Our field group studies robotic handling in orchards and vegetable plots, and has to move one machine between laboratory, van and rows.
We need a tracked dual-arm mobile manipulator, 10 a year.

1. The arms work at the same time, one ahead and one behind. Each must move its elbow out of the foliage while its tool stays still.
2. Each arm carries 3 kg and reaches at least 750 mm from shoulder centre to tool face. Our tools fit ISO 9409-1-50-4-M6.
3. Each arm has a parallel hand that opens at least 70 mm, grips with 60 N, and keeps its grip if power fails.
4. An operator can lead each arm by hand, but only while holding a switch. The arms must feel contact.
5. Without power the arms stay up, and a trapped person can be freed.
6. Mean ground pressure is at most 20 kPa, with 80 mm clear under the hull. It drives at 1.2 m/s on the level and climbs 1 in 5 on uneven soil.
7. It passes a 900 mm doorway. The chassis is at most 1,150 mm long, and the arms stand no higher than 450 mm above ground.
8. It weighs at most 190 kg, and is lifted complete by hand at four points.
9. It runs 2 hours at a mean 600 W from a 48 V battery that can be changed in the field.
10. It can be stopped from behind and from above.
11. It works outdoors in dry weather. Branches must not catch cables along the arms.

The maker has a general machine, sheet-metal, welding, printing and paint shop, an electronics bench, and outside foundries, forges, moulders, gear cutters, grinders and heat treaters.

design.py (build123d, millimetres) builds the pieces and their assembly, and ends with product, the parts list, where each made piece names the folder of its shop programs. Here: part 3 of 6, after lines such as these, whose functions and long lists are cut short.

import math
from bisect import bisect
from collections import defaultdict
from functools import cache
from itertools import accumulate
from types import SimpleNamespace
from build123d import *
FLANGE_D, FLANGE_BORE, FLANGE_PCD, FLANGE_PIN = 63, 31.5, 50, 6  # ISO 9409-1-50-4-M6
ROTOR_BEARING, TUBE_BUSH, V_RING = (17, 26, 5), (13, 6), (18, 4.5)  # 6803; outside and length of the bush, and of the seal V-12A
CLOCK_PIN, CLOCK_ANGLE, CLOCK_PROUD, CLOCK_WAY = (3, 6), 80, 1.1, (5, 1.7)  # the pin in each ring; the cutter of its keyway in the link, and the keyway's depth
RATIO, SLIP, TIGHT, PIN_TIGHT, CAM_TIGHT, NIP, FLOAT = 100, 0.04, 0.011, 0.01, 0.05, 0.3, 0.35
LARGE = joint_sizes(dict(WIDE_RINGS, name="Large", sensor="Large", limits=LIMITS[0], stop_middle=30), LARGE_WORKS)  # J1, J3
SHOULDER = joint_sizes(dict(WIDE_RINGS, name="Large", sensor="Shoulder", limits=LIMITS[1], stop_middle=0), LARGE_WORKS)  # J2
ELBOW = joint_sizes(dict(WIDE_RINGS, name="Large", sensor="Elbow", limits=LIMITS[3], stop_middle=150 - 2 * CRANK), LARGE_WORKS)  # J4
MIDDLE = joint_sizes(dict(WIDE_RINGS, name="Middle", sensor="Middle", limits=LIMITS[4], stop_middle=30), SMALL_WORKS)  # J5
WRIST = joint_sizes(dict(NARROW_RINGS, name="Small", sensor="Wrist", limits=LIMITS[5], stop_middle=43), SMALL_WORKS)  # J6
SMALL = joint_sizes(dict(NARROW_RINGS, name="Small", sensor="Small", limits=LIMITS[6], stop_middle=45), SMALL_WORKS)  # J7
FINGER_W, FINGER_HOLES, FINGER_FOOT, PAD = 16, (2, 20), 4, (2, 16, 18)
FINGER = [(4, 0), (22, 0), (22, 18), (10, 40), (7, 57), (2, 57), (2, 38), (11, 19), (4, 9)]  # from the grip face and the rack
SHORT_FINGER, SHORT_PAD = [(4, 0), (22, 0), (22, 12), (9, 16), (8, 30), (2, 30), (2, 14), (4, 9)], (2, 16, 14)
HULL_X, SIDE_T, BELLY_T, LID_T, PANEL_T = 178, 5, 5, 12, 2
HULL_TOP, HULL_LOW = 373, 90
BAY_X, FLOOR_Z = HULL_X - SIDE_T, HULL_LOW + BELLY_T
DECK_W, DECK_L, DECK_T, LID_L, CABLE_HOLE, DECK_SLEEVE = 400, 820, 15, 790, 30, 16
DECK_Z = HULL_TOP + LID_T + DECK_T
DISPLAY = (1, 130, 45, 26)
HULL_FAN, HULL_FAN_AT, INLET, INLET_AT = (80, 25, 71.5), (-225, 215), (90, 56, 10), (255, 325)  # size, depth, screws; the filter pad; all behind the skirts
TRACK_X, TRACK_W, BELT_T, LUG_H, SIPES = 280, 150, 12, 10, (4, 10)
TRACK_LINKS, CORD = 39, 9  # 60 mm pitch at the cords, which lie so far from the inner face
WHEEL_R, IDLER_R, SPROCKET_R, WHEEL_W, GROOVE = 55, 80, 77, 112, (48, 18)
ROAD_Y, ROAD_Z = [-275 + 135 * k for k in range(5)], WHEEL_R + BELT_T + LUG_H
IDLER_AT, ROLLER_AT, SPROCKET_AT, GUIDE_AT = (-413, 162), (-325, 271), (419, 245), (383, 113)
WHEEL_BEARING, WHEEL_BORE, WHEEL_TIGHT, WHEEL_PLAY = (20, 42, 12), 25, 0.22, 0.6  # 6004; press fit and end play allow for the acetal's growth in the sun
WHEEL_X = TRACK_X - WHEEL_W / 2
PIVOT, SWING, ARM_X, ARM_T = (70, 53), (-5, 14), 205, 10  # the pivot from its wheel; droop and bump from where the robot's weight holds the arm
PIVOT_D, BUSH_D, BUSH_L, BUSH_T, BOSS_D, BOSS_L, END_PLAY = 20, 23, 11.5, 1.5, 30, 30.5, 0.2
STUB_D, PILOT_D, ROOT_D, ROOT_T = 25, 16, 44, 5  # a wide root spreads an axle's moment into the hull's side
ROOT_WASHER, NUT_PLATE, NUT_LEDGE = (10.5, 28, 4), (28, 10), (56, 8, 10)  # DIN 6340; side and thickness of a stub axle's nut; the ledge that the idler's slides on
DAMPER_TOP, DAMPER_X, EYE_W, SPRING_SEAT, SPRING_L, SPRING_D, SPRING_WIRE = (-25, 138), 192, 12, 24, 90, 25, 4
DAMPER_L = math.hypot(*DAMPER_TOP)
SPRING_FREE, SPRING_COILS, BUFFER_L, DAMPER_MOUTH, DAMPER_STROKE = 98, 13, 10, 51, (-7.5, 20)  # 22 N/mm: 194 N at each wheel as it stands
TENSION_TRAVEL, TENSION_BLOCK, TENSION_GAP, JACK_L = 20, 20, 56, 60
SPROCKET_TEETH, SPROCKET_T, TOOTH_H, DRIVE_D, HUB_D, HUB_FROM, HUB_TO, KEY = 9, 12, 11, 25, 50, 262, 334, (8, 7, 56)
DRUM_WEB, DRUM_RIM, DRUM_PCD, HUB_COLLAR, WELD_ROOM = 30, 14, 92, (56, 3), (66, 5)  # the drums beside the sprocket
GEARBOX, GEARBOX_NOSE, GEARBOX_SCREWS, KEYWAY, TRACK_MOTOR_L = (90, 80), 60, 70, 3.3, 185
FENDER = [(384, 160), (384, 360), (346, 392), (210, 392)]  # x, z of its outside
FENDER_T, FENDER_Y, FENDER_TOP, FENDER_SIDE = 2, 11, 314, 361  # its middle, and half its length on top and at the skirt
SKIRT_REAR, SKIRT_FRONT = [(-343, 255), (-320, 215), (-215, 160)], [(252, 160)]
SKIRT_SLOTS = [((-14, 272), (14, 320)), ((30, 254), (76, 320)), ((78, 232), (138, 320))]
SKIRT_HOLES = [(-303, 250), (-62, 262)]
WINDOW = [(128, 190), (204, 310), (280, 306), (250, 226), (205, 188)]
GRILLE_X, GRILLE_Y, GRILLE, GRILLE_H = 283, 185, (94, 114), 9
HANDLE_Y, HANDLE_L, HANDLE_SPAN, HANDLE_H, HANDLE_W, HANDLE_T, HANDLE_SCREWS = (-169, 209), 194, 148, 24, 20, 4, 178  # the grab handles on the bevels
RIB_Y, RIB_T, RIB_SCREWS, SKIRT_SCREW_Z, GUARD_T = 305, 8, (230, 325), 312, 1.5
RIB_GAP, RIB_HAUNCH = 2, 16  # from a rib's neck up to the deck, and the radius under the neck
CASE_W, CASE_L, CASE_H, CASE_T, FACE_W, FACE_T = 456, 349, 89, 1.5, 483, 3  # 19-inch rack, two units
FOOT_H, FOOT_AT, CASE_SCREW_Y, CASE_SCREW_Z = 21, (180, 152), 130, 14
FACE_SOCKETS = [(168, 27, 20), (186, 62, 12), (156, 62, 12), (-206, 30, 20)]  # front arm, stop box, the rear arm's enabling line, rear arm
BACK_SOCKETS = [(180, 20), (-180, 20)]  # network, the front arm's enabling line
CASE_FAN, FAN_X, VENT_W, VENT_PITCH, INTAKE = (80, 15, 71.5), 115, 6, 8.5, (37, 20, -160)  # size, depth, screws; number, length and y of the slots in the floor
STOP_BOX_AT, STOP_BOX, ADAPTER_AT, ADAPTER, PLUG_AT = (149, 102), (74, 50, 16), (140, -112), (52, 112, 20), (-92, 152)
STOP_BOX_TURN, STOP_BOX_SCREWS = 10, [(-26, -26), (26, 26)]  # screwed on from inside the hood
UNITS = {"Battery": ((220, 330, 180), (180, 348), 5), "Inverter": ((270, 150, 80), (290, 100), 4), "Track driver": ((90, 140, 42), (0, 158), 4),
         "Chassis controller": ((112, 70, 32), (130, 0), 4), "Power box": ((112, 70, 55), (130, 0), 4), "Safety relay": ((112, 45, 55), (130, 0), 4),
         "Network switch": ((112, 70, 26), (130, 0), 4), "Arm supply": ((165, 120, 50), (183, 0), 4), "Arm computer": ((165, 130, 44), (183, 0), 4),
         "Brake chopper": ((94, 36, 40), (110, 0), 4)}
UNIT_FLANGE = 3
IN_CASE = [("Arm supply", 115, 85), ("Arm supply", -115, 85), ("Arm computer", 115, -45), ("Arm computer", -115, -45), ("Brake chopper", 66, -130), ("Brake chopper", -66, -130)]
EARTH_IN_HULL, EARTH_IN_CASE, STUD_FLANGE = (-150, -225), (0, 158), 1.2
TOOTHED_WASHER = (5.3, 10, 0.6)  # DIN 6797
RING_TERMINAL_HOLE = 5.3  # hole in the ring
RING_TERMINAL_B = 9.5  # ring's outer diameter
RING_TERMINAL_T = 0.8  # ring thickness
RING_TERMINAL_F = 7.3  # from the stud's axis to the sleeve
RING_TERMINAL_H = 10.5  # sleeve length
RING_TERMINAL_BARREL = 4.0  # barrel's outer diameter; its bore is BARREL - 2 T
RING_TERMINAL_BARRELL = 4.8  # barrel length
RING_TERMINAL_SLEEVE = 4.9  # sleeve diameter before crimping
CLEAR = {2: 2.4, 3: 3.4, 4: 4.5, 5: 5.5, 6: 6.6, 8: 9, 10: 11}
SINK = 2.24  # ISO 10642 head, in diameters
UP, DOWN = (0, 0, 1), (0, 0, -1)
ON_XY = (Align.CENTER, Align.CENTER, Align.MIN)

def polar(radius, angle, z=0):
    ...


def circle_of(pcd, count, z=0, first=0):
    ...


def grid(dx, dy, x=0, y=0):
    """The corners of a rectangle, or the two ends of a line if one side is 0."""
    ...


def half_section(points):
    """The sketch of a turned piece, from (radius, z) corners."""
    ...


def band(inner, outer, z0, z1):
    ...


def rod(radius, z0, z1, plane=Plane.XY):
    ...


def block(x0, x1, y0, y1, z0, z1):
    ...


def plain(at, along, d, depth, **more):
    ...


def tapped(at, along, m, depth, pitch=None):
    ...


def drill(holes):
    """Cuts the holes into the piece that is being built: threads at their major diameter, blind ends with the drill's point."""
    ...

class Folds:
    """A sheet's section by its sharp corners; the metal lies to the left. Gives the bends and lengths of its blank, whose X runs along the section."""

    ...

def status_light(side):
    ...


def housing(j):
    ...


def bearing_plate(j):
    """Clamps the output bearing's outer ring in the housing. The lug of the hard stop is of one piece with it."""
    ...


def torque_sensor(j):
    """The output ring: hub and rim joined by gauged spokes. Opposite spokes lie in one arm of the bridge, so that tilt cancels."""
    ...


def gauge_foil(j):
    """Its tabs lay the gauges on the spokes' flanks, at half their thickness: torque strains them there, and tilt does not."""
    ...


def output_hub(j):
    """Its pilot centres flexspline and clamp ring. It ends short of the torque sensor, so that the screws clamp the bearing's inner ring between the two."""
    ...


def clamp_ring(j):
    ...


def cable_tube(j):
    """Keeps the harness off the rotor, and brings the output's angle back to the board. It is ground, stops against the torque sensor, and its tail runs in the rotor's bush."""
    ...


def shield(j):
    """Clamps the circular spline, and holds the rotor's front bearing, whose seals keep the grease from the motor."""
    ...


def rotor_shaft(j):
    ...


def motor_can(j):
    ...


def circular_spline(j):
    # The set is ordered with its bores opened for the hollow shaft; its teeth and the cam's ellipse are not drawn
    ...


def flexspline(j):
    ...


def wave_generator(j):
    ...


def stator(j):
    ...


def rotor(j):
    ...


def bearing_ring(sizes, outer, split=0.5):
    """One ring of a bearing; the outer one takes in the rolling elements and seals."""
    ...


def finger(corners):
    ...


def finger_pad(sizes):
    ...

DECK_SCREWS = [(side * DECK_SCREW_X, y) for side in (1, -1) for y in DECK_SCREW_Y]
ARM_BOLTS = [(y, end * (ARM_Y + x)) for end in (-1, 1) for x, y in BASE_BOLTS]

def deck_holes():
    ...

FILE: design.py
def make_deck():
    with BuildPart() as deck:
        with BuildSketch():
            RectangleRounded(DECK_W, DECK_L, 2)
            Circle(CABLE_HOLE / 2, mode=Mode.SUBTRACT)
            with Locations(*ARM_BOLTS, *DECK_SCREWS):
                Circle(DECK_SLEEVE / 2 + 0.1, mode=Mode.SUBTRACT)
        extrude(amount=DECK_T)
        drill(deck_holes())
    return deck.part


def cable_duct_profile():
    """From the deck's top."""
    r, low, high = CABLE_HOLE / 2 - 0.3, -DECK_T - LID_T - 2, FOOT_H + CASE_T + 2
    return [(12, low, 1), (r, low, 0.8), (r, 0), (19, 0, 0.5), (19, FOOT_H, 0.5), (r, FOOT_H), (r, high, 0.8), (12, high, 1)]


def make_cable_duct():
    """Lines the cables' way from the hull into the controller."""
    with BuildPart() as duct:
        revolve(half_section(cable_duct_profile()))
    return duct.part


# ---------------------------------------------------------------- running gear

def wheel_profile(radius):
    seat, deep, edge = (WHEEL_BEARING[1] - WHEEL_TIGHT) / 2, WHEEL_BEARING[2], (WHEEL_W - GROOVE[0]) / 2
    return [(seat, 0, 0.5), (radius, 0, 3), (radius, edge), (radius - GROOVE[1], edge), (radius - GROOVE[1], WHEEL_W - edge), (radius, WHEEL_W - edge), (radius, WHEEL_W, 3),
            (seat, WHEEL_W, 0.5), (seat, WHEEL_W - deep), (seat - 3, WHEEL_W - deep), (seat - 3, WHEEL_W - deep - 1), (WHEEL_BORE / 2, WHEEL_W - deep - 1),
            (WHEEL_BORE / 2, deep + 1), (seat - 3, deep + 1), (seat - 3, deep), (seat, deep)]


def wheel(radius):
    """Twin treads, with a groove between them for the track's guide horns."""
    with BuildPart() as part:
        revolve(half_section(wheel_profile(radius)))
    return part.part


def make_swing_arm():
    length = math.hypot(*PIVOT)
    large, small = BOSS_D / 2 + 10, STUB_D / 2 + 10
    lean = math.degrees(math.acos((large - small) / length))
    with BuildPart() as arm:
        with BuildSketch():
            Polygon(polar(large, -lean), polar(small, -lean) + (length, 0), polar(small, lean) + (length, 0), polar(large, lean), align=None)
            for x, radius, hole in ((0, large, BOSS_D), (length, small, STUB_D)):
                with Locations((x, 0)):
                    Circle(radius)
                    Circle(hole / 2 + 0.1, mode=Mode.SUBTRACT)
        extrude(amount=ARM_T)
    return arm.part


def pivot_boss_profile():
    return [(BUSH_D / 2, 0, 0.5), (BOSS_D / 2, 0, 0.5), (BOSS_D / 2, BOSS_L, 0.5), (BUSH_D / 2, BOSS_L, 0.5)]


def make_pivot_boss():
    with BuildPart() as boss:
        revolve(half_section(pivot_boss_profile()))
    return boss.part


def make_pivot_bush():
    r = BUSH_D / 2 + 0.02
    with BuildPart() as bush:
        revolve(half_section([(PIVOT_D / 2, BUSH_T - BUSH_L), (r, BUSH_T - BUSH_L, 0.5), (r, 0), (BOSS_D / 2, 0), (BOSS_D / 2, BUSH_T), (PIVOT_D / 2, BUSH_T, 0.6)]))
    return bush.part


PIN_END = ROOT_T + BOSS_L + 2 * (BUSH_T + END_PLAY)
ROOT = [(0, 0.5 - SIDE_T), (PILOT_D / 2, 0.5 - SIDE_T, 0.5), (PILOT_D / 2, 0), (ROOT_D / 2, 0, 0.5)]


def pivot_pin_profile():
    """From the hull's outside."""
    r = (PIVOT_D - 0.06) / 2
    return [*ROOT, (ROOT_D / 2, ROOT_T, 1), (r, ROOT_T), (r, PIN_END, 0.8), (0, PIN_END)]


def root_hole():
    return tapped((0, 0, 0.5 - SIDE_T), UP, 10, 19)


def pivot_pin_holes():
    return [root_hole(), tapped((0, 0, PIN_END), DOWN, 6, 11)]


def make_pivot_pin():
    with BuildPart() as pin:
        revolve(half_section(pivot_pin_profile()))
        drill(pivot_pin_holes())
    return pin.part


def axle_end(start):
    """The part of an axle that carries a wheel, from the shoulder of the inner bearing."""
    r = (WHEEL_BEARING[0] - 0.01) / 2
    return [(STUB_D / 2, start), (r, start, 0.3), (r, start + WHEEL_W + WHEEL_PLAY, 0.5), (0, start + WHEEL_W + WHEEL_PLAY)]


AXLE_X, AXLE_END = DAMPER_X + EYE_W / 2, WHEEL_X + WHEEL_W + WHEEL_PLAY


def wheel_axle_profile():
    return [(0, 0), (STUB_D / 2, 0, 0.5), *axle_end(WHEEL_X - AXLE_X)]


def wheel_axle_holes():
    return [tapped((0, 0, 0), UP, 6, 13), tapped((0, 0, AXLE_END - AXLE_X), DOWN, 8, 16)]


def make_wheel_axle():
    with BuildPart() as axle:
        revolve(half_section(wheel_axle_profile()))
        drill(wheel_axle_holes())
    return axle.part

def stub_axle_profile():
    start = WHEEL_X - HULL_X
    return [(max(r, CLEAR[10] / 2), *rest) for r, *rest in (*ROOT, (ROOT_D / 2, 16), (15, start - 3), (STUB_D / 2, start - 3), *axle_end(start))]


def make_stub_axle():
    """Hollow: one bolt, worked from outside, draws it against the hull."""
    with BuildPart() as axle:
        revolve(half_section(stub_axle_profile()))
    return axle.part


def nut_plate_holes():
    return [tapped((0, 0, NUT_PLATE[1]), DOWN, 10, NUT_PLATE[1] + 3)]


def make_nut_plate():
    with BuildPart() as plate:
        Box(NUT_PLATE[0], NUT_PLATE[0], NUT_PLATE[1], align=ON_XY)
        drill(nut_plate_holes())
    return plate.part


def make_nut_ledge():
    """Keeps the idler's nut plate from turning as it slides."""
    with BuildPart() as ledge:
        Box(*NUT_LEDGE, align=ON_XY)
    return ledge.part


def damper_stud_profile():
    top = DAMPER_X - EYE_W / 2 - HULL_X
    return [(0, 0.5 - SIDE_T), (PILOT_D / 2, 0.5 - SIDE_T, 0.5), (PILOT_D / 2, 0), (10, 0), (10, top, 1), (0, top)]


def damper_stud_holes():
    return [tapped((0, 0, DAMPER_X - EYE_W / 2 - HULL_X), DOWN, 6, 15)]


def make_damper_stud():
    with BuildPart() as stud:
        revolve(half_section(damper_stud_profile()))
        drill(damper_stud_holes())
    return stud.part


def damper_eye(z):
    plane = Plane((0, 0, z), (0, 1, 0), (1, 0, 0))
    add(rod(9, 0.1 - EYE_W / 2, EYE_W / 2 - 0.1, plane))
    add(rod(4.03, -EYE_W, EYE_W, plane), mode=Mode.SUBTRACT)


def make_damper_rod():
    with BuildPart() as part:
        revolve(half_section([(0, 6), (5, 6), (5, SPRING_SEAT - 4), (SPRING_D / 2, SPRING_SEAT - 4, 1), (SPRING_D / 2, SPRING_SEAT), (3, SPRING_SEAT), (3, 80), (0, 80)]))
        damper_eye(0)
    return part.part


def make_damper_buffer():
    return washer(6, 14, BUFFER_L)


def make_damper_tube():
    seat = SPRING_SEAT + SPRING_L
    with BuildPart() as part:
        revolve(half_section([(3.03, DAMPER_MOUTH), (7.5, DAMPER_MOUTH, 1), (7.5, seat), (SPRING_D / 2, seat), (SPRING_D / 2, seat + 5, 1), (5, seat + 5), (5, DAMPER_L - 6), (0, DAMPER_L - 6), (0, 100), (3.03, 100)]))
        damper_eye(DAMPER_L)
    return part.part


def make_road_spring():
    with BuildPart() as spring:
        revolve(band(SPRING_D / 2 - SPRING_WIRE, SPRING_D / 2, 0, SPRING_L))
    return spring.part


def tension_block_holes():
    return [tapped((TENSION_BLOCK / 2, 0, TENSION_BLOCK / 2), (-1, 0, 0), 8, TENSION_BLOCK + 2.5)]


def make_tension_block():
    with BuildPart() as part:
        Box(TENSION_BLOCK, 1.5 * TENSION_BLOCK, TENSION_BLOCK, align=ON_XY)
        drill(tension_block_holes())
    return part.part


def sprocket_holes():
    return [tapped(at, DOWN, 8, SPROCKET_T + 2.5) for at in circle_of(DRUM_PCD, 6, SPROCKET_T, 30)]


def make_sprocket():
    with BuildPart() as sprocket:
        with BuildSketch() as outline:
            Circle(SPROCKET_R)
            with PolarLocations(SPROCKET_R, SPROCKET_TEETH):
                Polygon((-2, -9), (TOOTH_H, -3.5), (TOOTH_H, 3.5), (-2, 9), align=None)
            fillet(outline.vertices(), 3)
            Circle(HUB_D / 2 + 0.1, mode=Mode.SUBTRACT)
            with PolarLocations(52, 6):
                Circle(13, mode=Mode.SUBTRACT)
        extrude(amount=SPROCKET_T)
        drill(sprocket_holes())
    return sprocket.part


def sprocket_drum_profile():
    """From the sprocket's face. Its tread lies in line with those of the wheels; its bore clears the weld and the gearbox's nose."""
    tread, end, seat = ((width - SPROCKET_T) / 2 for width in (GROOVE[0], WHEEL_W, 2 * (TRACK_X - HUB_FROM)))
    room, neck, rim = WELD_ROOM[0] / 2, SPROCKET_R - GROOVE[1], SPROCKET_R - DRUM_RIM
    return [(room, 0), (neck, 0, 0.5), (neck, tread), (SPROCKET_R, tread, 1), (SPROCKET_R, end, 3), (rim, end, 0.5), (rim, DRUM_WEB), (room, DRUM_WEB), (room, seat),
            (HUB_D / 2 + 0.1, seat), (HUB_D / 2 + 0.1, WELD_ROOM[1], 0.5), (room, WELD_ROOM[1])]


def sprocket_drum_holes():
    return [plain(at, UP, CLEAR[8], DRUM_WEB + 1) for at in circle_of(DRUM_PCD, 3, 0, 30)]


def make_sprocket_drum():
    """One on each side of the sprocket carries the track's cords."""
    with BuildPart() as part:
        revolve(half_section(sprocket_drum_profile()))
        drill(sprocket_drum_holes())
    return part.part


def sprocket_hub_profile():
    length, shoulder = HUB_TO - HUB_FROM, TRACK_X - SPROCKET_T / 2 - HUB_FROM
    return [(DRIVE_D / 2, 0, 0.5), (HUB_D / 2, 0, 0.5), (HUB_D / 2, shoulder - HUB_COLLAR[1]), (HUB_COLLAR[0] / 2, shoulder - HUB_COLLAR[1]), (HUB_COLLAR[0] / 2, shoulder),
            (HUB_D / 2, shoulder), (HUB_D / 2, length, 1), (DRIVE_D / 2, length, 0.5)]


def make_sprocket_hub():
    with BuildPart() as hub:
        revolve(half_section(sprocket_hub_profile()))
        add(block(0, DRIVE_D / 2 + KEYWAY, -KEY[0] / 2, KEY[0] / 2, 0, HUB_TO - HUB_FROM), mode=Mode.SUBTRACT)  # DIN 6885 keyway
    return hub.part


KEY_PLANE = Plane((DRIVE_D / 2 - 4, 0, (HUB_FROM + HUB_TO) / 2 - BAY_X), (0, 0, 1), (1, 0, 0))


def make_drive_key():
    with BuildPart() as key:
        with BuildSketch():
            SlotOverall(KEY[2], KEY[0])
        extrude(amount=KEY[1])
    return key.part


def make_track_gear_motor():
    """From the hull's inside: the gearbox with its bearing nose, and the motor lying aft of it."""
    side, deep = GEARBOX
    along = Plane((-side / 2, 0, -deep / 2 - 2), (0, 1, 0), (-1, 0, 0))
    with BuildPart() as motor:
        with BuildSketch():
            RectangleRounded(side, side, 6)
        extrude(amount=-deep - 4)
        revolve(half_section([(0, 0), (GEARBOX_NOSE / 2, 0), (GEARBOX_NOSE / 2, HUB_FROM - BAY_X - 4, 2), (0, HUB_FROM - BAY_X - 4)]))
        with BuildSketch(along):
            RectangleRounded(deep, deep, 14)
        extrude(amount=150)
        add(rod(34, 150, TRACK_MOTOR_L, along))  # brake and encoder
        add(rod(15.03, -20, HUB_FROM), mode=Mode.SUBTRACT)
        drill([tapped((x, y, 0), DOWN, 8, 14) for x, y in grid(GEARBOX_SCREWS, GEARBOX_SCREWS)])
    return motor.part


def make_track_motor_shaft():
    r, start, end = (DRIVE_D - 0.02) / 2, HUB_FROM - BAY_X, HUB_TO - BAY_X - 0.5
    with BuildPart() as shaft:
        revolve(half_section([(0, -20), (15, -20), (15, start), (r, start), (r, end, 0.8), (0, end)]))
        with BuildSketch(KEY_PLANE):
            SlotOverall(KEY[2], KEY[0])
        extrude(amount=KEY[1], mode=Mode.SUBTRACT)
        drill([tapped((0, 0, end), DOWN, 8, 16)])
    return shaft.part


TRACK_WHEELS = [((ROAD_Y[0], ROAD_Z), WHEEL_R), ((ROAD_Y[-1], ROAD_Z), WHEEL_R), (GUIDE_AT, WHEEL_R), (SPROCKET_AT, SPROCKET_R), (ROLLER_AT, WHEEL_R), (IDLER_AT, IDLER_R)]


def track_run(out):
    """The straights and arcs of the track, so far outside the wheels."""
    normals = []
    for (a, ra), (b, rb) in zip(TRACK_WHEELS, TRACK_WHEELS[1:] + TRACK_WHEELS[:1]):
        normals.append(math.degrees(math.atan2(b[1] - a[1], b[0] - a[0]) - math.acos((ra - rb) / math.dist(a, b))))
    arcs = [[Vector(at) + polar(r + out, before + (after - before) % 360 * t) for t in (0, 0.5, 1)] for (at, r), before, after in zip(TRACK_WHEELS, normals[-1:] + normals, normals)]
    return [edge for arc, then in zip(arcs, arcs[1:] + arcs[:1]) for edge in (Edge.make_three_point_arc(*arc), Edge.make_line(arc[2], then[0]))]


@cache
def track_links(shift=0):
    """A place at each drive window, or so many pitches further, on the belt's cords with X outward; the first lies at the middle of the sprocket's wrap."""
    edges = track_run(CORD)
    run, places = [0, *accumulate(edge.length for edge in edges)], []
    for k in range(TRACK_LINKS):
        s = ((run[6] + run[7]) / 2 + run[-1] * (k + shift) / TRACK_LINKS) % run[-1]
        i = bisect(run, s) - 1
        t = (s - run[i]) / edges[i].length
        places.append(Plane(edges[i] @ t, (edges[i] % t).cross(Vector(UP)), UP).location)
    return places


def make_rubber_track():
    """Corded rubber belt: drive windows between guide horns and in the cross bars; between the grooved bars a waisted pad and two slanted lugs, and sipes along both edges."""
    half, face = TRACK_W / 2, BELT_T - CORD
    top, between = face + LUG_H, sum(edge.length for edge in track_run(CORD)) / TRACK_LINKS / 2
    bars = [block(0, top - 6, -8, 8, -half, half) - block(top - 7.5, top, -1.5, 1.5, -half, half), *[Pos(0, 0, side * 16) * block(-CORD - 13, 0, -9, 9, -5, 5) for side in (1, -1)]]
    lugs = [block(-2, face + 2, 14 - between, between - 14, -25, 25).cut(*[Pos(0, 0, side * 32) * rod(17, -3, top, Plane.YZ) for side in (1, -1)]),
            *[Pos(0, 0, side * 50) * Rot(side * 35, 0, 0) * block(-1, top, -6, 6, -20, 20) for side in (1, -1)]]
    with BuildPart() as track:
        extrude(Face(Wire(track_run(BELT_T)), [Wire(track_run(0))]), half, both=True)
        for z in (side * (half - inset) for side in (1, -1) for inset in SIPES):
            extrude(Pos(0, 0, z) * Face(Wire(track_run(BELT_T + 1)), [Wire(track_run(BELT_T - 1))]), 0.75, both=True, mode=Mode.SUBTRACT)
        add([place * bar for place in track_links() for bar in bars] + [place * lug for place in track_links(0.5) for lug in lugs])
        add([place * block(-CORD - 6, face + 6, -11, 11, -8, 8) for place in track_links()], mode=Mode.SUBTRACT)
        add(block(-600, 600, -10, 0, -half, half), mode=Mode.SUBTRACT)  # lugs flatten on the ground
    return track.part


# ---------------------------------------------------------------- fenders

FENDER_FOLDS = Folds(FENDER, FENDER_T)
SKIRT_X, SKIRT_TOP, FENDER_Z = *FENDER[1], FENDER[2][1]
GUARD_FOLDS = Folds([(-FENDER_SIDE, SKIRT_TOP + 1), (-FENDER_TOP - 2, FENDER_Z), (-RIB_Y + 7, FENDER_Z)], GUARD_T)
HANDLE_FOLDS = Folds([(way * x / 2, z) for way in (-1, 1) for x, z in ((HANDLE_SPAN, HANDLE_H), (HANDLE_SPAN, 0), (HANDLE_L, 0))[::way]], HANDLE_T)
HANDLE_AT = FENDER_FOLDS.legs[1] / 2 + 2  # up the bevel


def fender_blank(side):
    """X runs up the skirt and in across the top; Y is forward on the right fender."""
    (a0, a1, _), (b0, b1, _) = FENDER_FOLDS.bends
    skirt, top = lambda y, z: (z - FENDER[0][1], y), lambda x, y: (FENDER_FOLDS.starts[2] + FENDER[2][0] - x, y)
    end = lambda way: [(u, FENDER_Y + way * y) for u, y in ((a0 - 1, FENDER_SIDE), (a1 + 1, FENDER_SIDE), (b0 - 1, FENDER_TOP), (FENDER_FOLDS.length, FENDER_TOP))]
    with BuildSketch(mode=Mode.PRIVATE) as blank:
        Polygon(*[skirt(*p) for p in SKIRT_REAR[::-1]], *end(-1), *end(1)[::-1], *[skirt(*p) for p in SKIRT_FRONT], align=None)
        for a, b in ((Vector(skirt(*a)), Vector(skirt(*b))) for a, b in SKIRT_SLOTS):
            SlotCenterPoint((a + b) / 2, b, 8, mode=Mode.SUBTRACT)
        with Locations(*[skirt(*p) for p in SKIRT_HOLES]):
            Circle(2.5, mode=Mode.SUBTRACT)
        add(Face(Wire.make_polygon([skirt(*p) for p in WINDOW]).offset_2d(-8, Kind.INTERSECTION)), mode=Mode.SUBTRACT)
        with Locations((b1 + 9, -92), (b1 + 9, 112), (a1 + 9, -160), (a1 + 9, 182), (a1 + 22, FENDER_Y)):
            SlotOverall(105, 3.5, 90, mode=Mode.SUBTRACT)
        with Locations(*[at for y in HANDLE_Y for at in grid(0, HANDLE_SCREWS, FENDER_FOLDS.starts[1] + HANDLE_AT, y)]):
            Circle(CLEAR[6] / 2, mode=Mode.SUBTRACT)
        for way in (1, -1):
            with Locations(top(GRILLE_X, FENDER_Y + way * GRILLE_Y)):
                RectangleRounded(GRILLE[0] - 10, GRILLE[1] - 10, 8, mode=Mode.SUBTRACT)
            with Locations(skirt(FENDER_Y + way * RIB_Y, SKIRT_SCREW_Z), *[top(x, FENDER_Y + way * RIB_Y) for x in RIB_SCREWS]):
                Circle(2.5, mode=Mode.SUBTRACT)
        if side < 0:
            mirror(about=Plane.XZ, mode=Mode.REPLACE)
    return blank.sketch


def fender(side):
    with BuildPart() as part:
        add(FENDER_FOLDS.folded(fender_blank(side)))
    return part.part


def fender_rib_holes():
    return [tapped((SKIRT_X - FENDER_T, SKIRT_SCREW_Z, RIB_T / 2), (-1, 0, 0), 4, 10), *[tapped((x, FENDER_Z - FENDER_T, RIB_T / 2), (0, -1, 0), 4, 10) for x in RIB_SCREWS]]


def make_fender_rib():
    """Reaches from the hull over the track; its neck, between deck and track, carries the robot when that is lifted by the handles."""
    x, z, over, under_deck = SKIRT_X - FENDER_T, FENDER_Z - FENDER_T, 362, DECK_Z - DECK_T - RIB_GAP
    with BuildPart() as rib:
        with BuildSketch() as outline:
            Polygon((HULL_X, 325), (190, 325), (202, over), (350, over), (x - 17, 345), (x - 17, SKIRT_SCREW_Z - 10), (x, SKIRT_SCREW_Z - 10), (x, SKIRT_TOP - 3),
                    (FENDER[2][0] - 3, z), (FENDER[3][0], z), (FENDER[3][0] - 6, under_deck), (HULL_X + 16, under_deck), (HULL_X, HULL_TOP - 3), align=None)
            fillet([v for v in outline.vertices() if v.Y == over and v.X < TRACK_X], RIB_HAUNCH)
            fillet([v for v in outline.vertices() if v.Y == over and v.X > TRACK_X or v.Y == under_deck and v.X > DECK_W / 2], 8)
        extrude(amount=RIB_T)
        drill(fender_rib_holes())
    return rib.part


def guard_blank(side):
    """The slotted apron at a fender's end; X runs up its slope, Y is the distance from the robot's middle."""
    inner, bend = FENDER[3][0] + 2, GUARD_FOLDS.bends[0][0] - 1
    outer = lambda u: SKIRT_X - 6 - (SKIRT_X - 6 - FENDER[2][0]) * u / bend
    with BuildSketch(mode=Mode.PRIVATE) as blank:
        Polygon((0, inner), (GUARD_FOLDS.length, inner), (GUARD_FOLDS.length, outer(bend)), (bend, outer(bend)), (0, outer(0)), (0, 338), (20, 322), (20, 250), (0, 234), align=None)
        rows = [(u, a, b) for u in (27, 34, 41) for a, b in ((inner + 6, 282), (288, outer(u) - 8))] + [(u, a, b) for u in (6, 13, 20) for a, b in ((inner + 6, 228 + 0.8 * u), (344 - 0.8 * u, outer(u) - 8))]
        for u, a, b in rows:
            with Locations((u, (a + b) / 2)):
                SlotOverall(b - a, 3, 90, mode=Mode.SUBTRACT)
        with Locations(*[(GUARD_FOLDS.length - 7, x) for x in RIB_SCREWS]):
            Circle(CLEAR[4] / 2, mode=Mode.SUBTRACT)
        if side > 0:
            mirror(about=Plane.XZ, mode=Mode.REPLACE)
    return blank.sketch


def guard(side):
    with BuildPart() as part:
        add(GUARD_FOLDS.folded(guard_blank(side)))
    return part.part


def make_fender_grille():
    with BuildPart() as grille:
        with BuildSketch():
            RectangleRounded(*GRILLE, 13)
        extrude(amount=GRILLE_H)
        chamfer(grille.edges().group_by(Axis.Z)[-1], 4)
        with BuildSketch():
            RectangleRounded(GRILLE[0] - 10.5, GRILLE[1] - 10.5, 8)
        extrude(amount=-FENDER_T)
        with BuildSketch():
            with GridLocations(38, 11, 2, 9):
                SlotOverall(34, 6)
        extrude(amount=GRILLE_H, both=True, mode=Mode.SUBTRACT)
    return grille.part


def handle_blank():
    with BuildSketch(mode=Mode.PRIVATE) as blank:
        with Locations((HANDLE_FOLDS.length / 2, 0)):
            RectangleRounded(HANDLE_FOLDS.length, HANDLE_W, 4)
            with GridLocations(HANDLE_FOLDS.length - HANDLE_L + HANDLE_SCREWS, 0, 2, 1):
                Circle(CLEAR[6] / 2 + 0.4, mode=Mode.SUBTRACT)
    return blank.sketch


def make_grab_handle():
    with BuildPart() as handle:
        add(HANDLE_FOLDS.folded(handle_blank()))
    return handle.part


def make_skirt_pane():
    with BuildPart() as pane:
        with BuildSketch() as outline:
            Polygon(*WINDOW[::-1], align=None)
            fillet(outline.vertices(), 6)
        extrude(amount=2)
    return pane.part


def edging(corners):
    """U-trim pushed onto the skirt's edge, which runs through the corners with the metal on its left."""
    points = [Vector(p) for p in corners]
    lefts = [Vector(UP).cross(b - a).normalized() for a, b in zip(points, points[1:])]
    mitres = [(a + b) / (1 + a.dot(b)) for a, b in zip(lefts[:1] + lefts, lefts + lefts[-1:])]
    strip = lambda a, b: Face(Wire.make_polygon([p + m * a for p, m in zip(points, mitres)] + [p + m * b for p, m in zip(points, mitres)][::-1]))
    with BuildPart() as trim:
        extrude(strip(-4, 8), FENDER_T / 2 + 2.5, both=True)
        extrude(strip(0, 9), FENDER_T / 2, both=True, mode=Mode.SUBTRACT)
    return trim.part


def make_rear_edging():
    return edging([(FENDER_Y - FENDER_SIDE, FENDER[0][1] + FENDER_FOLDS.bends[0][0] - 1), *SKIRT_REAR])


def make_front_edging():
    low, high = Vector(SKIRT_FRONT[0]), Vector(FENDER_Y + FENDER_SIDE, FENDER[0][1] + FENDER_FOLDS.bends[0][0] - 1)
    return edging([low, high + (low - high).normalized() * 5])


# ---------------------------------------------------------------- arm controller

TRAY_X = CASE_W / 2 - CASE_T - 0.1
TRAY_FOLDS = Folds([(-TRAY_X, 26), (-TRAY_X, 0), (TRAY_X, 0), (TRAY_X, 26)], CASE_T)
HOOD_FOLDS = Folds([(CASE_W / 2, 2), (CASE_W / 2, CASE_H), (-CASE_W / 2, CASE_H), (-CASE_W / 2, 2)], CASE_T)
CASE_PILOT = 3.3  # for 4.2 sheet metal screws


def case_tray_blank():
    middle, edge = TRAY_FOLDS.length / 2, TRAY_FOLDS.corners[0][1] - CASE_SCREW_Z
    with BuildSketch(mode=Mode.PRIVATE) as blank:
        with Locations((middle, 0)):
            Rectangle(TRAY_FOLDS.length, CASE_L)
            Circle(CABLE_HOLE / 2, mode=Mode.SUBTRACT)
            with GridLocations(2 * FOOT_AT[0], 2 * FOOT_AT[1], 2, 2):
                Circle(CLEAR[5] / 2, mode=Mode.SUBTRACT)
            with Locations(*grid(2 * (middle - edge), 2 * CASE_SCREW_Y), *[at for name, x, y in IN_CASE for at in grid(*UNITS[name][1], x, y)]):
                Circle(CASE_PILOT / 2, mode=Mode.SUBTRACT)
            with Locations((0, INTAKE[2])):  # air comes in under the front, and passes all units on its way to the fans
                with GridLocations(VENT_PITCH, 0, INTAKE[0], 1):
                    SlotOverall(INTAKE[1], VENT_W, 90, mode=Mode.SUBTRACT)
    return blank.sketch


def make_controller_tray():
    with BuildPart() as tray:
        add(TRAY_FOLDS.folded(case_tray_blank()))
    return tray.part


def case_hood_blank():
    with BuildSketch(mode=Mode.PRIVATE) as blank:
        with Locations((HOOD_FOLDS.length / 2, 0)):
            Rectangle(HOOD_FOLDS.length, CASE_L - 0.6)
            with GridLocations(HOOD_FOLDS.length - 2 * (CASE_SCREW_Z - HOOD_FOLDS.corners[0][1]), 2 * CASE_SCREW_Y, 2, 2):
                Circle(2.5, mode=Mode.SUBTRACT)
            with Locations(*[(-p.X, p.Y) for p in (Vector(STOP_BOX_AT) + Vector(at).rotate(Axis.Z, STOP_BOX_TURN) for at in STOP_BOX_SCREWS)]):
                Circle(2.5, mode=Mode.SUBTRACT)
    return blank.sketch


def make_controller_hood():
    with BuildPart() as hood:
        add(HOOD_FOLDS.folded(case_hood_blank()))
    return hood.part


def make_controller_face():
    """IEC 60297 front plate, 19 inches by two units."""
    with BuildPart() as face:
        with BuildSketch():
            with Locations((0, CASE_H / 2)):
                RectangleRounded(FACE_W, CASE_H, 2)
                with GridLocations(465, 76.2, 2, 2):
                    SlotOverall(9, 6.5, mode=Mode.SUBTRACT)
            for x, z, hole in FACE_SOCKETS:
                with Locations((x, z)):
                    Circle(hole / 2 + 0.15, mode=Mode.SUBTRACT)
        extrude(amount=FACE_T)
    return face.part


def make_controller_back():
    """With the outlets of the two fans."""
    with BuildPart() as back:
        with BuildSketch():
            with Locations((0, CASE_H / 2)):
                RectangleRounded(CASE_W, CASE_H, 2)
            with Locations(*grid(2 * FAN_X, 0, 0, CASE_H / 2)):
                for x in (VENT_PITCH * (k - 4) for k in range(9)):
                    with Locations((x, 0)):
                        SlotOverall(round(2 * math.sqrt((CASE_FAN[0] / 2 - 2) ** 2 - x ** 2)), VENT_W - 0.5, 90, mode=Mode.SUBTRACT)
                with GridLocations(CASE_FAN[2], CASE_FAN[2], 2, 2):
                    Circle(CLEAR[4] / 2, mode=Mode.SUBTRACT)
            with Locations(*BACK_SOCKETS):
                Circle(6.15, mode=Mode.SUBTRACT)
        extrude(amount=FACE_T)
    return back.part


def case_foot_profile():
    return [(CLEAR[5] / 2, 0), (15, 0, 1), (15, FOOT_H, 1), (CLEAR[5] / 2, FOOT_H)]


def make_controller_foot():
    with BuildPart() as foot:
        revolve(half_section(case_foot_profile()))
    return foot.part


# ---------------------------------------------------------------- bought electrics

def flanged_unit(name, fins=0):
    (x, y, z), (dx, dy), m = UNITS[name]
    with BuildPart() as unit:
        with BuildSketch():
            RectangleRounded(x, y, 5)
        extrude(amount=z)
        with BuildSketch():
            RectangleRounded(max(x, dx + 3 * m), max(y, dy + 3 * m), 5)
            with Locations(*grid(dx, dy)):
                Circle(CLEAR[m] / 2 + 0.2, mode=Mode.SUBTRACT)
        extrude(amount=UNIT_FLANGE)
        if fins:
            with Locations((0, 0, z)):
                with GridLocations(x / (fins + 2), 0, fins, 1):
                    Box(x / (fins + 2) / 2, y - 50, 10, mode=Mode.SUBTRACT)
    return unit.part


def fan(size, depth, screws):
    with BuildPart() as part:
        with BuildSketch():
            RectangleRounded(size, size, 4)
            Circle(size / 2 - 2, mode=Mode.SUBTRACT)
            Circle(size / 5)
            with PolarLocations(size / 3, 4):
                Rectangle(0.3 * size, 3)
            with GridLocations(screws, screws, 2, 2):
                Circle(CASE_PILOT / 2, mode=Mode.SUBTRACT)
        extrude(amount=depth)
    return part.part


def make_controller_fan():
    return fan(*CASE_FAN)


def make_hull_fan():
    return fan(*HULL_FAN)


def make_air_filter():
    with BuildPart() as pad:
        Box(*INLET, align=ON_XY)
    return pad.part


def panel_device(thread, head, depth=14):
    """A round device with a threaded neck behind the panel's face; head: its outline in front."""
    with BuildPart() as device:
        revolve(half_section([(0, -depth), (thread / 2, -depth, 0.5), (thread / 2, 0), *head]))
    return device.part


def make_capped_socket():
    with BuildPart() as socket:
        add(panel_device(20, [(17, 0), (17, 3), (14, 3), (14, 6), (15.5, 6), (15.5, 16, 2), (4, 16), (4, 19), (0, 19)]))
        with BuildSketch(Plane.XY.offset(6)):  # the cap's flutes
            with PolarLocations(16.5, 10, 18):
                Circle(2)
        extrude(amount=10, mode=Mode.SUBTRACT)
    return socket.part


def make_charging_socket():
    """The same shell and cap round a two-pole insert, so that the charger's plug fits no other socket."""
    return make_capped_socket()


def make_small_socket():
    return panel_device(12, [(8.5, 0), (8.5, 3), (6.5, 3), (6.5, 7), (7.5, 7), (7.5, 17, 1), (4.5, 17), (4, 24), (0, 24)])


def make_arm_connector():
    return panel_device(20, [(13, 0), (13, 3), (11, 3), (11, 12, 1.5), (7, 12), (6, 17), (0, 17)])


def make_aerial():
    return panel_device(12, [(8.5, 0), (8.5, 3), (6, 3), (6, 14), (4.5, 16), (4.5, 36), (3, 38), (2.5, 62, 1), (0, 62)])


def make_power_lamp():
    """The lit push button's body; its lens resets the safety relay."""
    return panel_device(22, [(12.5, 0), (12.5, 2, 0.5), (9.03, 2), (9.03, -8), (0, -8)], 30)


def make_reset_button():
    with BuildPart() as button:
        revolve(half_section([(0, -6), (9, -6), (9, 4, 1), (0, 4)]))
    return button.part


def make_key_switch():
    return panel_device(22, [(12.5, 0), (12.5, 5, 1.5), (6.03, 5), (6.03, -10), (0, -10)], 30)


def make_switch_key():
    with BuildPart() as key:
        add(rod(6, -10, 6))
        with BuildSketch(Plane.XZ):
            with Locations((0, 14)):
                RectangleRounded(18, 18, 6)
        extrude(amount=1.5, both=True)
    return key.part


def make_panel_stop_switch():
    return panel_device(22, [(14.5, 0), (14.5, 7, 1), (7.03, 7), (7.03, -7), (0, -7)], 40)


def mushroom(radius, height):
    """A stop button, from the face of its collar; it goes in by 4."""
    with BuildPart() as button:
        revolve(half_section([(0, -10), (7, -10), (7, 4), (radius, 4), (radius - 1, 4 + height), (0, 4 + height)]))
        fillet(button.edges().group_by(Axis.Z)[-1], 4)
    return button.part


def make_voltage_display():
    with BuildPart() as meter:
        Box(DISPLAY[3] + 4, DISPLAY[2] + 4, 3, align=ON_XY)
        add(block(-DISPLAY[3] / 2, DISPLAY[3] / 2, -DISPLAY[2] / 2, DISPLAY[2] / 2, -18, 0))
        add(block(-4, 4, -DISPLAY[2] / 2 - 0.6, DISPLAY[2] / 2 + 0.6, -PANEL_T - 2, -PANEL_T - 0.05))  # its catches
        add(block(-10, 10, -19, 19, 2.5, 3), mode=Mode.SUBTRACT)
    return meter.part


def stop_box_corners():
    """The lid reaches down over the base at its four corners."""
    with BuildPart(mode=Mode.PRIVATE) as corners:
        with BuildSketch():
            RectangleRounded(STOP_BOX[0], STOP_BOX[0], 9)
        extrude(amount=-16)
        add([rod(40, -50, 50, Plane((0, 0, -39.5), z_dir=way)) for way in ((1, 0, 0), (0, 1, 0))], mode=Mode.SUBTRACT)
    return corners.part


def make_stop_box_base():
    with BuildPart() as base:
        with BuildSketch():
            RectangleRounded(STOP_BOX[0], STOP_BOX[0], 9)
        extrude(amount=STOP_BOX[1])
        add(rod(11, -1.5, 1, Plane((0, -STOP_BOX[0] / 2, 26), z_dir=(0, -1, 0))), mode=Mode.SUBTRACT)  # knock-out
        add(Pos(0, 0, STOP_BOX[1]) * stop_box_corners(), mode=Mode.SUBTRACT)
        drill([plain((x, y, 0), UP, CASE_PILOT, 14) for x, y in STOP_BOX_SCREWS])
    return base.part


def make_stop_box_top():
    with BuildPart() as top:
        with BuildSketch():
            RectangleRounded(STOP_BOX[0], STOP_BOX[0], 9)
        extrude(amount=STOP_BOX[2], taper=6)
        fillet(top.edges().group_by(Axis.Z)[-1], 4)
        add(stop_box_corners())
        Cylinder(15, STOP_BOX[2] + 12, align=ON_XY)
        add(rod(7.03, STOP_BOX[2] - 2, STOP_BOX[2] + 12), mode=Mode.SUBTRACT)
        with Locations((0, 0, STOP_BOX[2])):  # the wells of its four screws
            with GridLocations(STOP_BOX[0] - 22, STOP_BOX[0] - 22, 2, 2):
                Hole(3.5, 4)
    return top.part


def make_power_adapter():
    with BuildPart() as brick:
        Box(*ADAPTER, align=ON_XY)
        fillet(brick.edges().filter_by(Axis.Z), 9)
        fillet(brick.edges().group_by(Axis.Z)[-1], 3)
    return brick.part


def make_mains_plug():
    with BuildPart() as plug:
        with BuildSketch(Plane.XZ):
            with Locations((0, 17)):
                RectangleRounded(38, 34, 14)
        extrude(amount=18, both=True)
        fillet(plug.edges().group_by(Axis.Y)[0], 9)
        add([rod(2.4, 18, 37, Plane((x, 0, 17), z_dir=(0, 1, 0))) for x in (-9.5, 9.5)])
    return plug.part


# ---------------------------------------------------------------- standard parts

def screw(m, length, head, key=0):
    """head: its outline from the shank to the axis; key: its hexagon socket."""
    with BuildPart() as part:
        revolve(half_section([(0, -length), (m / 2, -length, 0.1 * m), *head]))
        if key:
            with BuildSketch(Plane.XY.offset(head[-1][1])):
                RegularPolygon(key / 2, 6, major_radius=False)
            extrude(amount=-0.4 * m, mode=Mode.SUBTRACT)
    return part.part


def cap_screw(m, length):
    d, key = {2: (3.8, 1.5), 3: (5.5, 2.5), 4: (7, 3), 5: (8.5, 4), 6: (10, 5), 8: (13, 6), 10: (16, 8)}[m]
    return screw(m, length, [(m / 2, 0), (d / 2, 0), (d / 2, m), (0, m)], key)


def sunk_screw(m, length, head=SINK):
    return screw(m, length, [(m / 2, -(head - 1) * m / 2), (head * m / 2, 0), (0, 0)], {2: 1.3, 3: 2, 4: 2.5, 5: 3, 6: 4, 8: 5}[m])


def button_screw(m, length):
    return screw(m, length, [(m / 2, 0), (0.95 * m, 0), (0.9 * m, 0.2 * m), (0.42 * m, 0.55 * m), (0, 0.55 * m)], {3: 2, 4: 2.5, 6: 4}[m])


def tapping_screw(d, length):
    return screw(d, length, [(d / 2, 0), (0.95 * d, 0), (0.95 * d, 0.45 * d), (0.6 * d, 0.8 * d), (0, 0.8 * d)], 0.6 * d)


def hexagon_bolt(m, length, flats=13):
    with BuildPart() as bolt:
        with BuildSketch():
            RegularPolygon(flats / 2, 6, major_radius=False)
        extrude(amount=0.66 * m)
        revolve(half_section([(0, -length), (m / 2, -length, 0.6), (m / 2, 0), (0, 0)]))
    return bolt.part


def hexagon_nut(m, flats, height):
    with BuildPart() as nut:
        with BuildSketch():
            RegularPolygon(flats / 2, 6, major_radius=False)
            Circle(m / 2, mode=Mode.SUBTRACT)
        extrude(amount=height)
    return nut.part


def washer(bore, outside, thickness):
    with BuildPart() as part:
        revolve(band(bore / 2, outside / 2, 0, thickness))
    return part.part


def make_shoulder_screw():
    return screw(6, 11, [(3, 0), (4, 0), (4, EYE_W), (6.5, EYE_W), (6.5, EYE_W + 5.5), (0, EYE_W + 5.5)], 4)


def dowel_pin(d, length):
    r = (d + TIGHT) / 2  # m6
    with BuildPart() as pin:
        revolve(half_section([(0, 0), (r, 0, d / 12), (r, length, d / 12), (0, length)]))
    return pin.part


def make_set_screw_m3x4():
    return screw(3, 4, [(1.5, 0), (0, 0)], 1.5)


def make_flange_pin():
    return dowel_pin(FLANGE_PIN, 16)


def make_large_dowel():
    return dowel_pin(*LARGE.dowel)


def make_small_dowel():
    return dowel_pin(*SMALL.dowel)


def make_clocking_pin():
    return dowel_pin(*CLOCK_PIN)


def make_earth_stud():
    with BuildPart() as stud:
        revolve(half_section([(0, 0), (5, 0), (5, STUD_FLANGE), (2.5, STUD_FLANGE), (2.5, 12, 0.5), (0, 12)]))
    return stud.part


def make_ring_terminal_terminal():
    with BuildPart() as terminal:
        with BuildSketch():
            Circle(RING_TERMINAL_B / 2)
            with Locations((RING_TERMINAL_F / 2 - 0.1, 0)):
                Rectangle(RING_TERMINAL_F - 0.2, 0.85 * RING_TERMINAL_BARREL)  # the neck, which runs into the barrel
            Circle(RING_TERMINAL_HOLE / 2, mode=Mode.SUBTRACT)
        extrude(amount=RING_TERMINAL_T)
        with BuildSketch(Plane.YZ.offset(RING_TERMINAL_F - 0.8)):
            with Locations((0, RING_TERMINAL_BARREL / 2)):
                Circle(RING_TERMINAL_BARREL / 2)
                Circle(RING_TERMINAL_BARREL / 2 - RING_TERMINAL_T, mode=Mode.SUBTRACT)
        extrude(amount=RING_TERMINAL_BARRELL)
    return terminal.part


def make_ring_terminal_sleeve():
    with BuildPart() as sleeve:
        with BuildSketch(Plane.YZ.offset(RING_TERMINAL_F)):
            with Locations((0, RING_TERMINAL_BARREL / 2)):
                Circle(RING_TERMINAL_SLEEVE / 2)
                Circle(RING_TERMINAL_BARREL / 2 + 0.03, mode=Mode.SUBTRACT)
        extrude(amount=RING_TERMINAL_H)
        fillet(sleeve.edges().filter_by(GeomType.CIRCLE).group_by(Axis.X)[-1].sort_by(SortBy.RADIUS)[-1], 0.2)
    return sleeve.part


# ---------------------------------------------------------------- pieces that are one size of a family

def make_road_wheel():
    return wheel(WHEEL_R)


def make_idler_wheel():
    return wheel(IDLER_R)


def make_right_fender():
    return fender(1)


def make_left_fender():
    return fender(-1)


def make_right_end_guard():
    return guard(1)


def make_left_end_guard():
    return guard(-1)


def make_large_housing():
    return housing(LARGE)


def make_large_torque_sensor():
    return torque_sensor(LARGE)


def make_middle_housing():
    return housing(MIDDLE)


def make_middle_torque_sensor():
    return torque_sensor(MIDDLE)


def make_small_housing():
    return housing(SMALL)


def make_small_torque_sensor():
    return torque_sensor(SMALL)


def make_shoulder_torque_sensor():
    return torque_sensor(SHOULDER)

def make_elbow_torque_sensor():
    return torque_sensor(ELBOW)


def make_wrist_torque_sensor():
    return torque_sensor(WRIST)


def make_large_bearing_plate():
    return bearing_plate(LARGE)


def make_large_output_hub():
    return output_hub(LARGE)


def make_large_clamp_ring():
    return clamp_ring(LARGE)


def make_large_cable_tube():
    return cable_tube(LARGE)


def make_large_bearing_shield():
    return shield(LARGE)


def make_large_rotor_shaft():
    return rotor_shaft(LARGE)


def make_large_motor_can():
    return motor_can(LARGE)


def make_small_bearing_plate():
    return bearing_plate(SMALL)


def make_small_output_hub():
    return output_hub(SMALL)


def make_small_clamp_ring():
    return clamp_ring(SMALL)


def make_small_cable_tube():
    return cable_tube(SMALL)


def make_small_bearing_shield():
    return shield(SMALL)


def make_small_rotor_shaft():
    return rotor_shaft(SMALL)


def make_small_motor_can():
    return motor_can(SMALL)


def make_finger():
    return finger(FINGER)


def make_short_finger():
    return finger(SHORT_FINGER)


def make_finger_pad():
    return finger_pad(PAD)


def make_short_finger_pad():
    return finger_pad(SHORT_PAD)


def make_large_circular_spline():
    return circular_spline(LARGE)


def make_large_flexspline():
    return flexspline(LARGE)


def make_large_wave_generator():
    return wave_generator(LARGE)


def make_large_motor_stator():
    return stator(LARGE)


def make_large_motor_rotor():
    return rotor(LARGE)


def make_large_roller_bearing_outer_ring():
    return bearing_ring(LARGE.bearing, True)


def make_large_roller_bearing_inner_ring():
    return bearing_ring(LARGE.bearing, False)


def make_large_strain_gauge_foil():
    return gauge_foil(LARGE)


def make_small_circular_spline():
    return circular_spline(SMALL)


def make_small_flexspline():
    return flexspline(SMALL)


def make_small_wave_generator():
    return wave_generator(SMALL)


def make_small_motor_stator():
    return stator(SMALL)


def make_small_motor_rotor():
    return rotor(SMALL)


def make_small_roller_bearing_outer_ring():
    return bearing_ring(SMALL.bearing, True)


def make_small_roller_bearing_inner_ring():
    return bearing_ring(SMALL.bearing, False)


def make_small_strain_gauge_foil():
    return gauge_foil(SMALL)


def make_rotor_bearing_outer_ring():
    return bearing_ring(ROTOR_BEARING, True, 0.32)


def make_rotor_bearing_inner_ring():
    return bearing_ring(ROTOR_BEARING, False, 0.32)


def make_wheel_bearing_outer_ring():
    return bearing_ring(WHEEL_BEARING, True, 0.32)


def make_wheel_bearing_inner_ring():
    return bearing_ring(WHEEL_BEARING, False, 0.32)


def make_left_status_light():
    return status_light(1)


def make_right_status_light():
    return status_light(-1)


def make_axle_washer():
    return washer(8.4, 24, 2)


def make_deck_sleeve():
    return washer(8.4, DECK_SLEEVE, DECK_T)


def make_pivot_washer():
    return washer(6.4, BOSS_D, 3)


def make_sprocket_washer():
    return washer(8.4, 36, 3)


def make_root_washer():
    return washer(*ROOT_WASHER)


def make_lock_nut():
    return hexagon_nut(8, 13, 6.8)


def make_hexagon_nut_m6():
    return hexagon_nut(6, 10, 5.2)


def make_toothed_washer():
    return washer(*TOOTHED_WASHER)  # its teeth are not drawn


def make_earth_nut():
    return hexagon_nut(5, 8, 4.7)


def make_battery():
    return flanged_unit("Battery")


def make_inverter():
    return flanged_unit("Inverter", 14)


def make_track_driver():
    return flanged_unit("Track driver", 7)


def make_chassis_controller():
    return flanged_unit("Chassis controller")


def make_power_box():
    return flanged_unit("Power box")


def make_safety_relay():
    return flanged_unit("Safety relay")


def make_network_switch():
    return flanged_unit("Network switch")


def make_arm_supply():
    return flanged_unit("Arm supply")


def make_arm_computer():
    return flanged_unit("Arm computer", 11)


def make_brake_chopper():
    return flanged_unit("Brake chopper")


def make_panel_stop_button():
    return mushroom(15, 13)


def make_panel_nut_m12():
    return hexagon_nut(12, 15, 3)


def make_panel_nut_m20():
    return hexagon_nut(20, 24, 3)


def make_panel_nut_m22():
    return hexagon_nut(22, 27, 3)


def make_emergency_stop_button():
    return mushroom(18, 31)


def make_hexagon_bolt_m8x16():
    return hexagon_bolt(8, 16)


def make_hexagon_bolt_m8x40():
    return hexagon_bolt(8, 40)


def make_hexagon_bolt_m8x60():
    return hexagon_bolt(8, JACK_L)


def make_hexagon_bolt_m10x180():
    return hexagon_bolt(10, 180, 16)


def make_cap_screw_m10x20():
    return cap_screw(10, 20)


def make_button_screw_m6x12():
    return button_screw(6, 12)


def make_button_screw_m4x8():
    return button_screw(4, 8)


def make_cap_screw_m5x8():
    return cap_screw(5, 8)


def make_button_screw_m3x10():
    return button_screw(3, 10)


def make_button_screw_m4x10():
    return button_screw(4, 10)


def make_countersunk_screw_m8x45():
    return sunk_screw(8, 45)


def make_countersunk_screw_m6x40():
    return sunk_screw(6, 40)


def make_tapping_screw_4_2x13():
    return tapping_screw(4.2, 13)


def make_tapping_screw_4_2x9_5():
    return tapping_screw(4.2, 9.5)


def make_tapping_screw_4_8x32():
    return tapping_screw(4.8, 32)


def make_countersunk_screw_m4x10():
    return sunk_screw(4, 10)


def make_cap_screw_m5x40():
    return cap_screw(5, 40)


def make_button_screw_m4x20():
    return button_screw(4, 20)


def make_cap_screw_m3x8():
    return cap_screw(3, 8)


def make_countersunk_screw_m5x12():
    return sunk_screw(5, 12)


def make_countersunk_screw_m3x10():
    return sunk_screw(3, 10)


def make_cap_screw_m3x30():
    return cap_screw(3, 30)


def make_button_screw_m3x16():
    return button_screw(3, 16)


def make_countersunk_screw_m3x12():
    return sunk_screw(3, 12)


def make_countersunk_screw_m3x20():
    return sunk_screw(3, 20)


def make_cap_screw_m5x12():
    return cap_screw(5, 12)


def make_cap_screw_m6x20():
    return cap_screw(6, 20)


def make_cap_screw_m2x6():
    return cap_screw(2, 6)


def make_cap_screw_m4x30():
    return cap_screw(4, 30)


def make_countersunk_screw_m2x8():
    return sunk_screw(2, 8, 1.9)


def make_tapping_screw_2_9x16():
    return tapping_screw(2.9, 16)


# ---------------------------------------------------------------- where each copy goes, and in what order

PLACES, BODIES, PLAN = defaultdict(list), defaultdict(list), defaultdict(list)
HULL, FLIP = "hull", Rot(180, 0, 0)


def point(place, *at):
    return (place * Pos(*at)).position


def heading(place, way=UP):
    return [round(v, 6) for v in point(place, way) - place.position]


def bearing_of(place, other, way=(1, 0, 0)):
    """The angle about the other place's z at which a direction of the first place points."""
    x, y, _ = heading(other.inverse() * place, way)
    return math.degrees(math.atan2(y, x))


def copies(name, piece):
    return [place * piece for place in PLACES[name]]


class Bench:
    """The steps of the whole robot, or of a group that is built aside."""

    def __init__(self, name, body=HULL):
        self.name, self.body, self.steps = name, body, []

    def copy(self, piece, place, body=None):
        PLACES[piece].append(place)
        name = f"{piece}-{len(PLACES[piece])}"
        BODIES[body or self.body].append(name)
        return name

    def step(self, names, place, way=UP, travel=120):
        self.steps.append({"put": names, "from": heading(place, way), "travel": travel})
        return names

    def put(self, piece, place, way=UP, travel=120, body=None, **joins):
        """One copy, which comes from way in its own coordinates; joins: kind=the copy or copies that it is joined to."""
        name = self.copy(piece, place, body)
        for kind, others in joins.items():
            PLAN["joins"] += [[name, other, kind] for other in ([others] if isinstance(others, str) else others)]
        return self.step([name], place, way, travel)[0]

    def screws(self, piece, place, points, travel=45, body=None):
        """Screws, or other small pieces, that bear on the points and go in down the place's z. Screws in metal are set with thread lock."""
        return self.step([self.copy(piece, place * Pos(*at), body) for at in points], place, UP, travel)

    def unit(self, fixed, moving, place, bodies, way=UP, travel=120, moving_place=None):
        """The two parts of a bearing, or of another unit that is bought as one."""
        return self.step([self.copy(fixed, place, bodies[0]), self.copy(moving, moving_place or place, bodies[1])], place, way, travel)

    def onward(self, *moves):
        """Carries the last step's way on by further straight moves."""
        last = self.steps[-1]
        last["path"] = [list(Vector(last.pop("from")) * last.pop("travel")), *[list(move) for move in moves if Vector(move).length > 1]]

    def through_top(self, place):
        """The last step came down through the middle of the open hull."""
        at = place.position + Vector(self.steps[-1]["from"]) * self.steps[-1]["travel"]
        self.onward((-at.X, 0, 0), (0, -at.Y, 0), (0, 0, HULL_TOP))

    def fit(self, group, place, way=UP, travel=150):
        self.steps.append({"group": group.name, "steps": group.steps})
        self.step(["@" + group.name], place, way, travel)


def joint(name, kind, on, place, moves=None, way=UP, **more):
    PLAN["joints"].append({"name": name, "type": kind, "on": on, "moves": moves or name, "at": list(place.position), "axis": heading(place, way), **more})


def cable(d, *runs, finish="black rubber"):
    """A cable laid in straights and bends; each run is a body and the corners that lie on it. A cable that runs alone has all the cores of its circuit."""
    corners = [(body, Vector(p)) for body, points in runs for p in points]
    ways = [(b - a).normalized() for (_, a), (_, b) in zip(corners, corners[1:])]
    cuts = [0, *(3.05 * d * math.tan(math.radians(a.get_angle(b)) / 2) for a, b in zip(ways, ways[1:])), 0]
    through = []
    for (body_a, a), (body_b, b), cut_a, cut_b, way in zip(corners, corners[1:], cuts, cuts[1:], ways):
        if cut_a + cut_b > (b - a).length - 1:
            through.append([body_a, list(a + (b - a) * cut_a / (cut_a + cut_b)), list(way)])
        else:
            through += [[body_a, list(a + way * cut_a), list(way)], [body_b, list(b - way * cut_b), list(way)]]
    PLAN["cables"].append({"d": d, "finish": finish, "through": through})


def beside(corners, off):
    """The inner corners of a line that runs beside the given one, and starts so far off it."""
    ways, out = [(b - a).normalized() for a, b in zip(corners, corners[1:])], []
    for corner, before, after in zip(corners[1:], ways, ways[1:]):
        mitre = (before + after).normalized()
        out.append(corner + off - before * off.dot(mitre) / before.dot(mitre))
        off -= mitre * 2 * off.dot(mitre)
    return out


def loose_cable(d, *points):
    """A cable that lies in free curves on the deck."""
    p = [Vector(q) for q in points]
    ways = [(p[min(k + 1, len(p) - 1)] - p[max(k - 1, 0)]).normalized() for k in range(len(p))]
    PLAN["cables"].append({"d": d, "finish": "black rubber", "through": [[HULL, list(q), list(way)] for q, way in zip(p, ways)]})
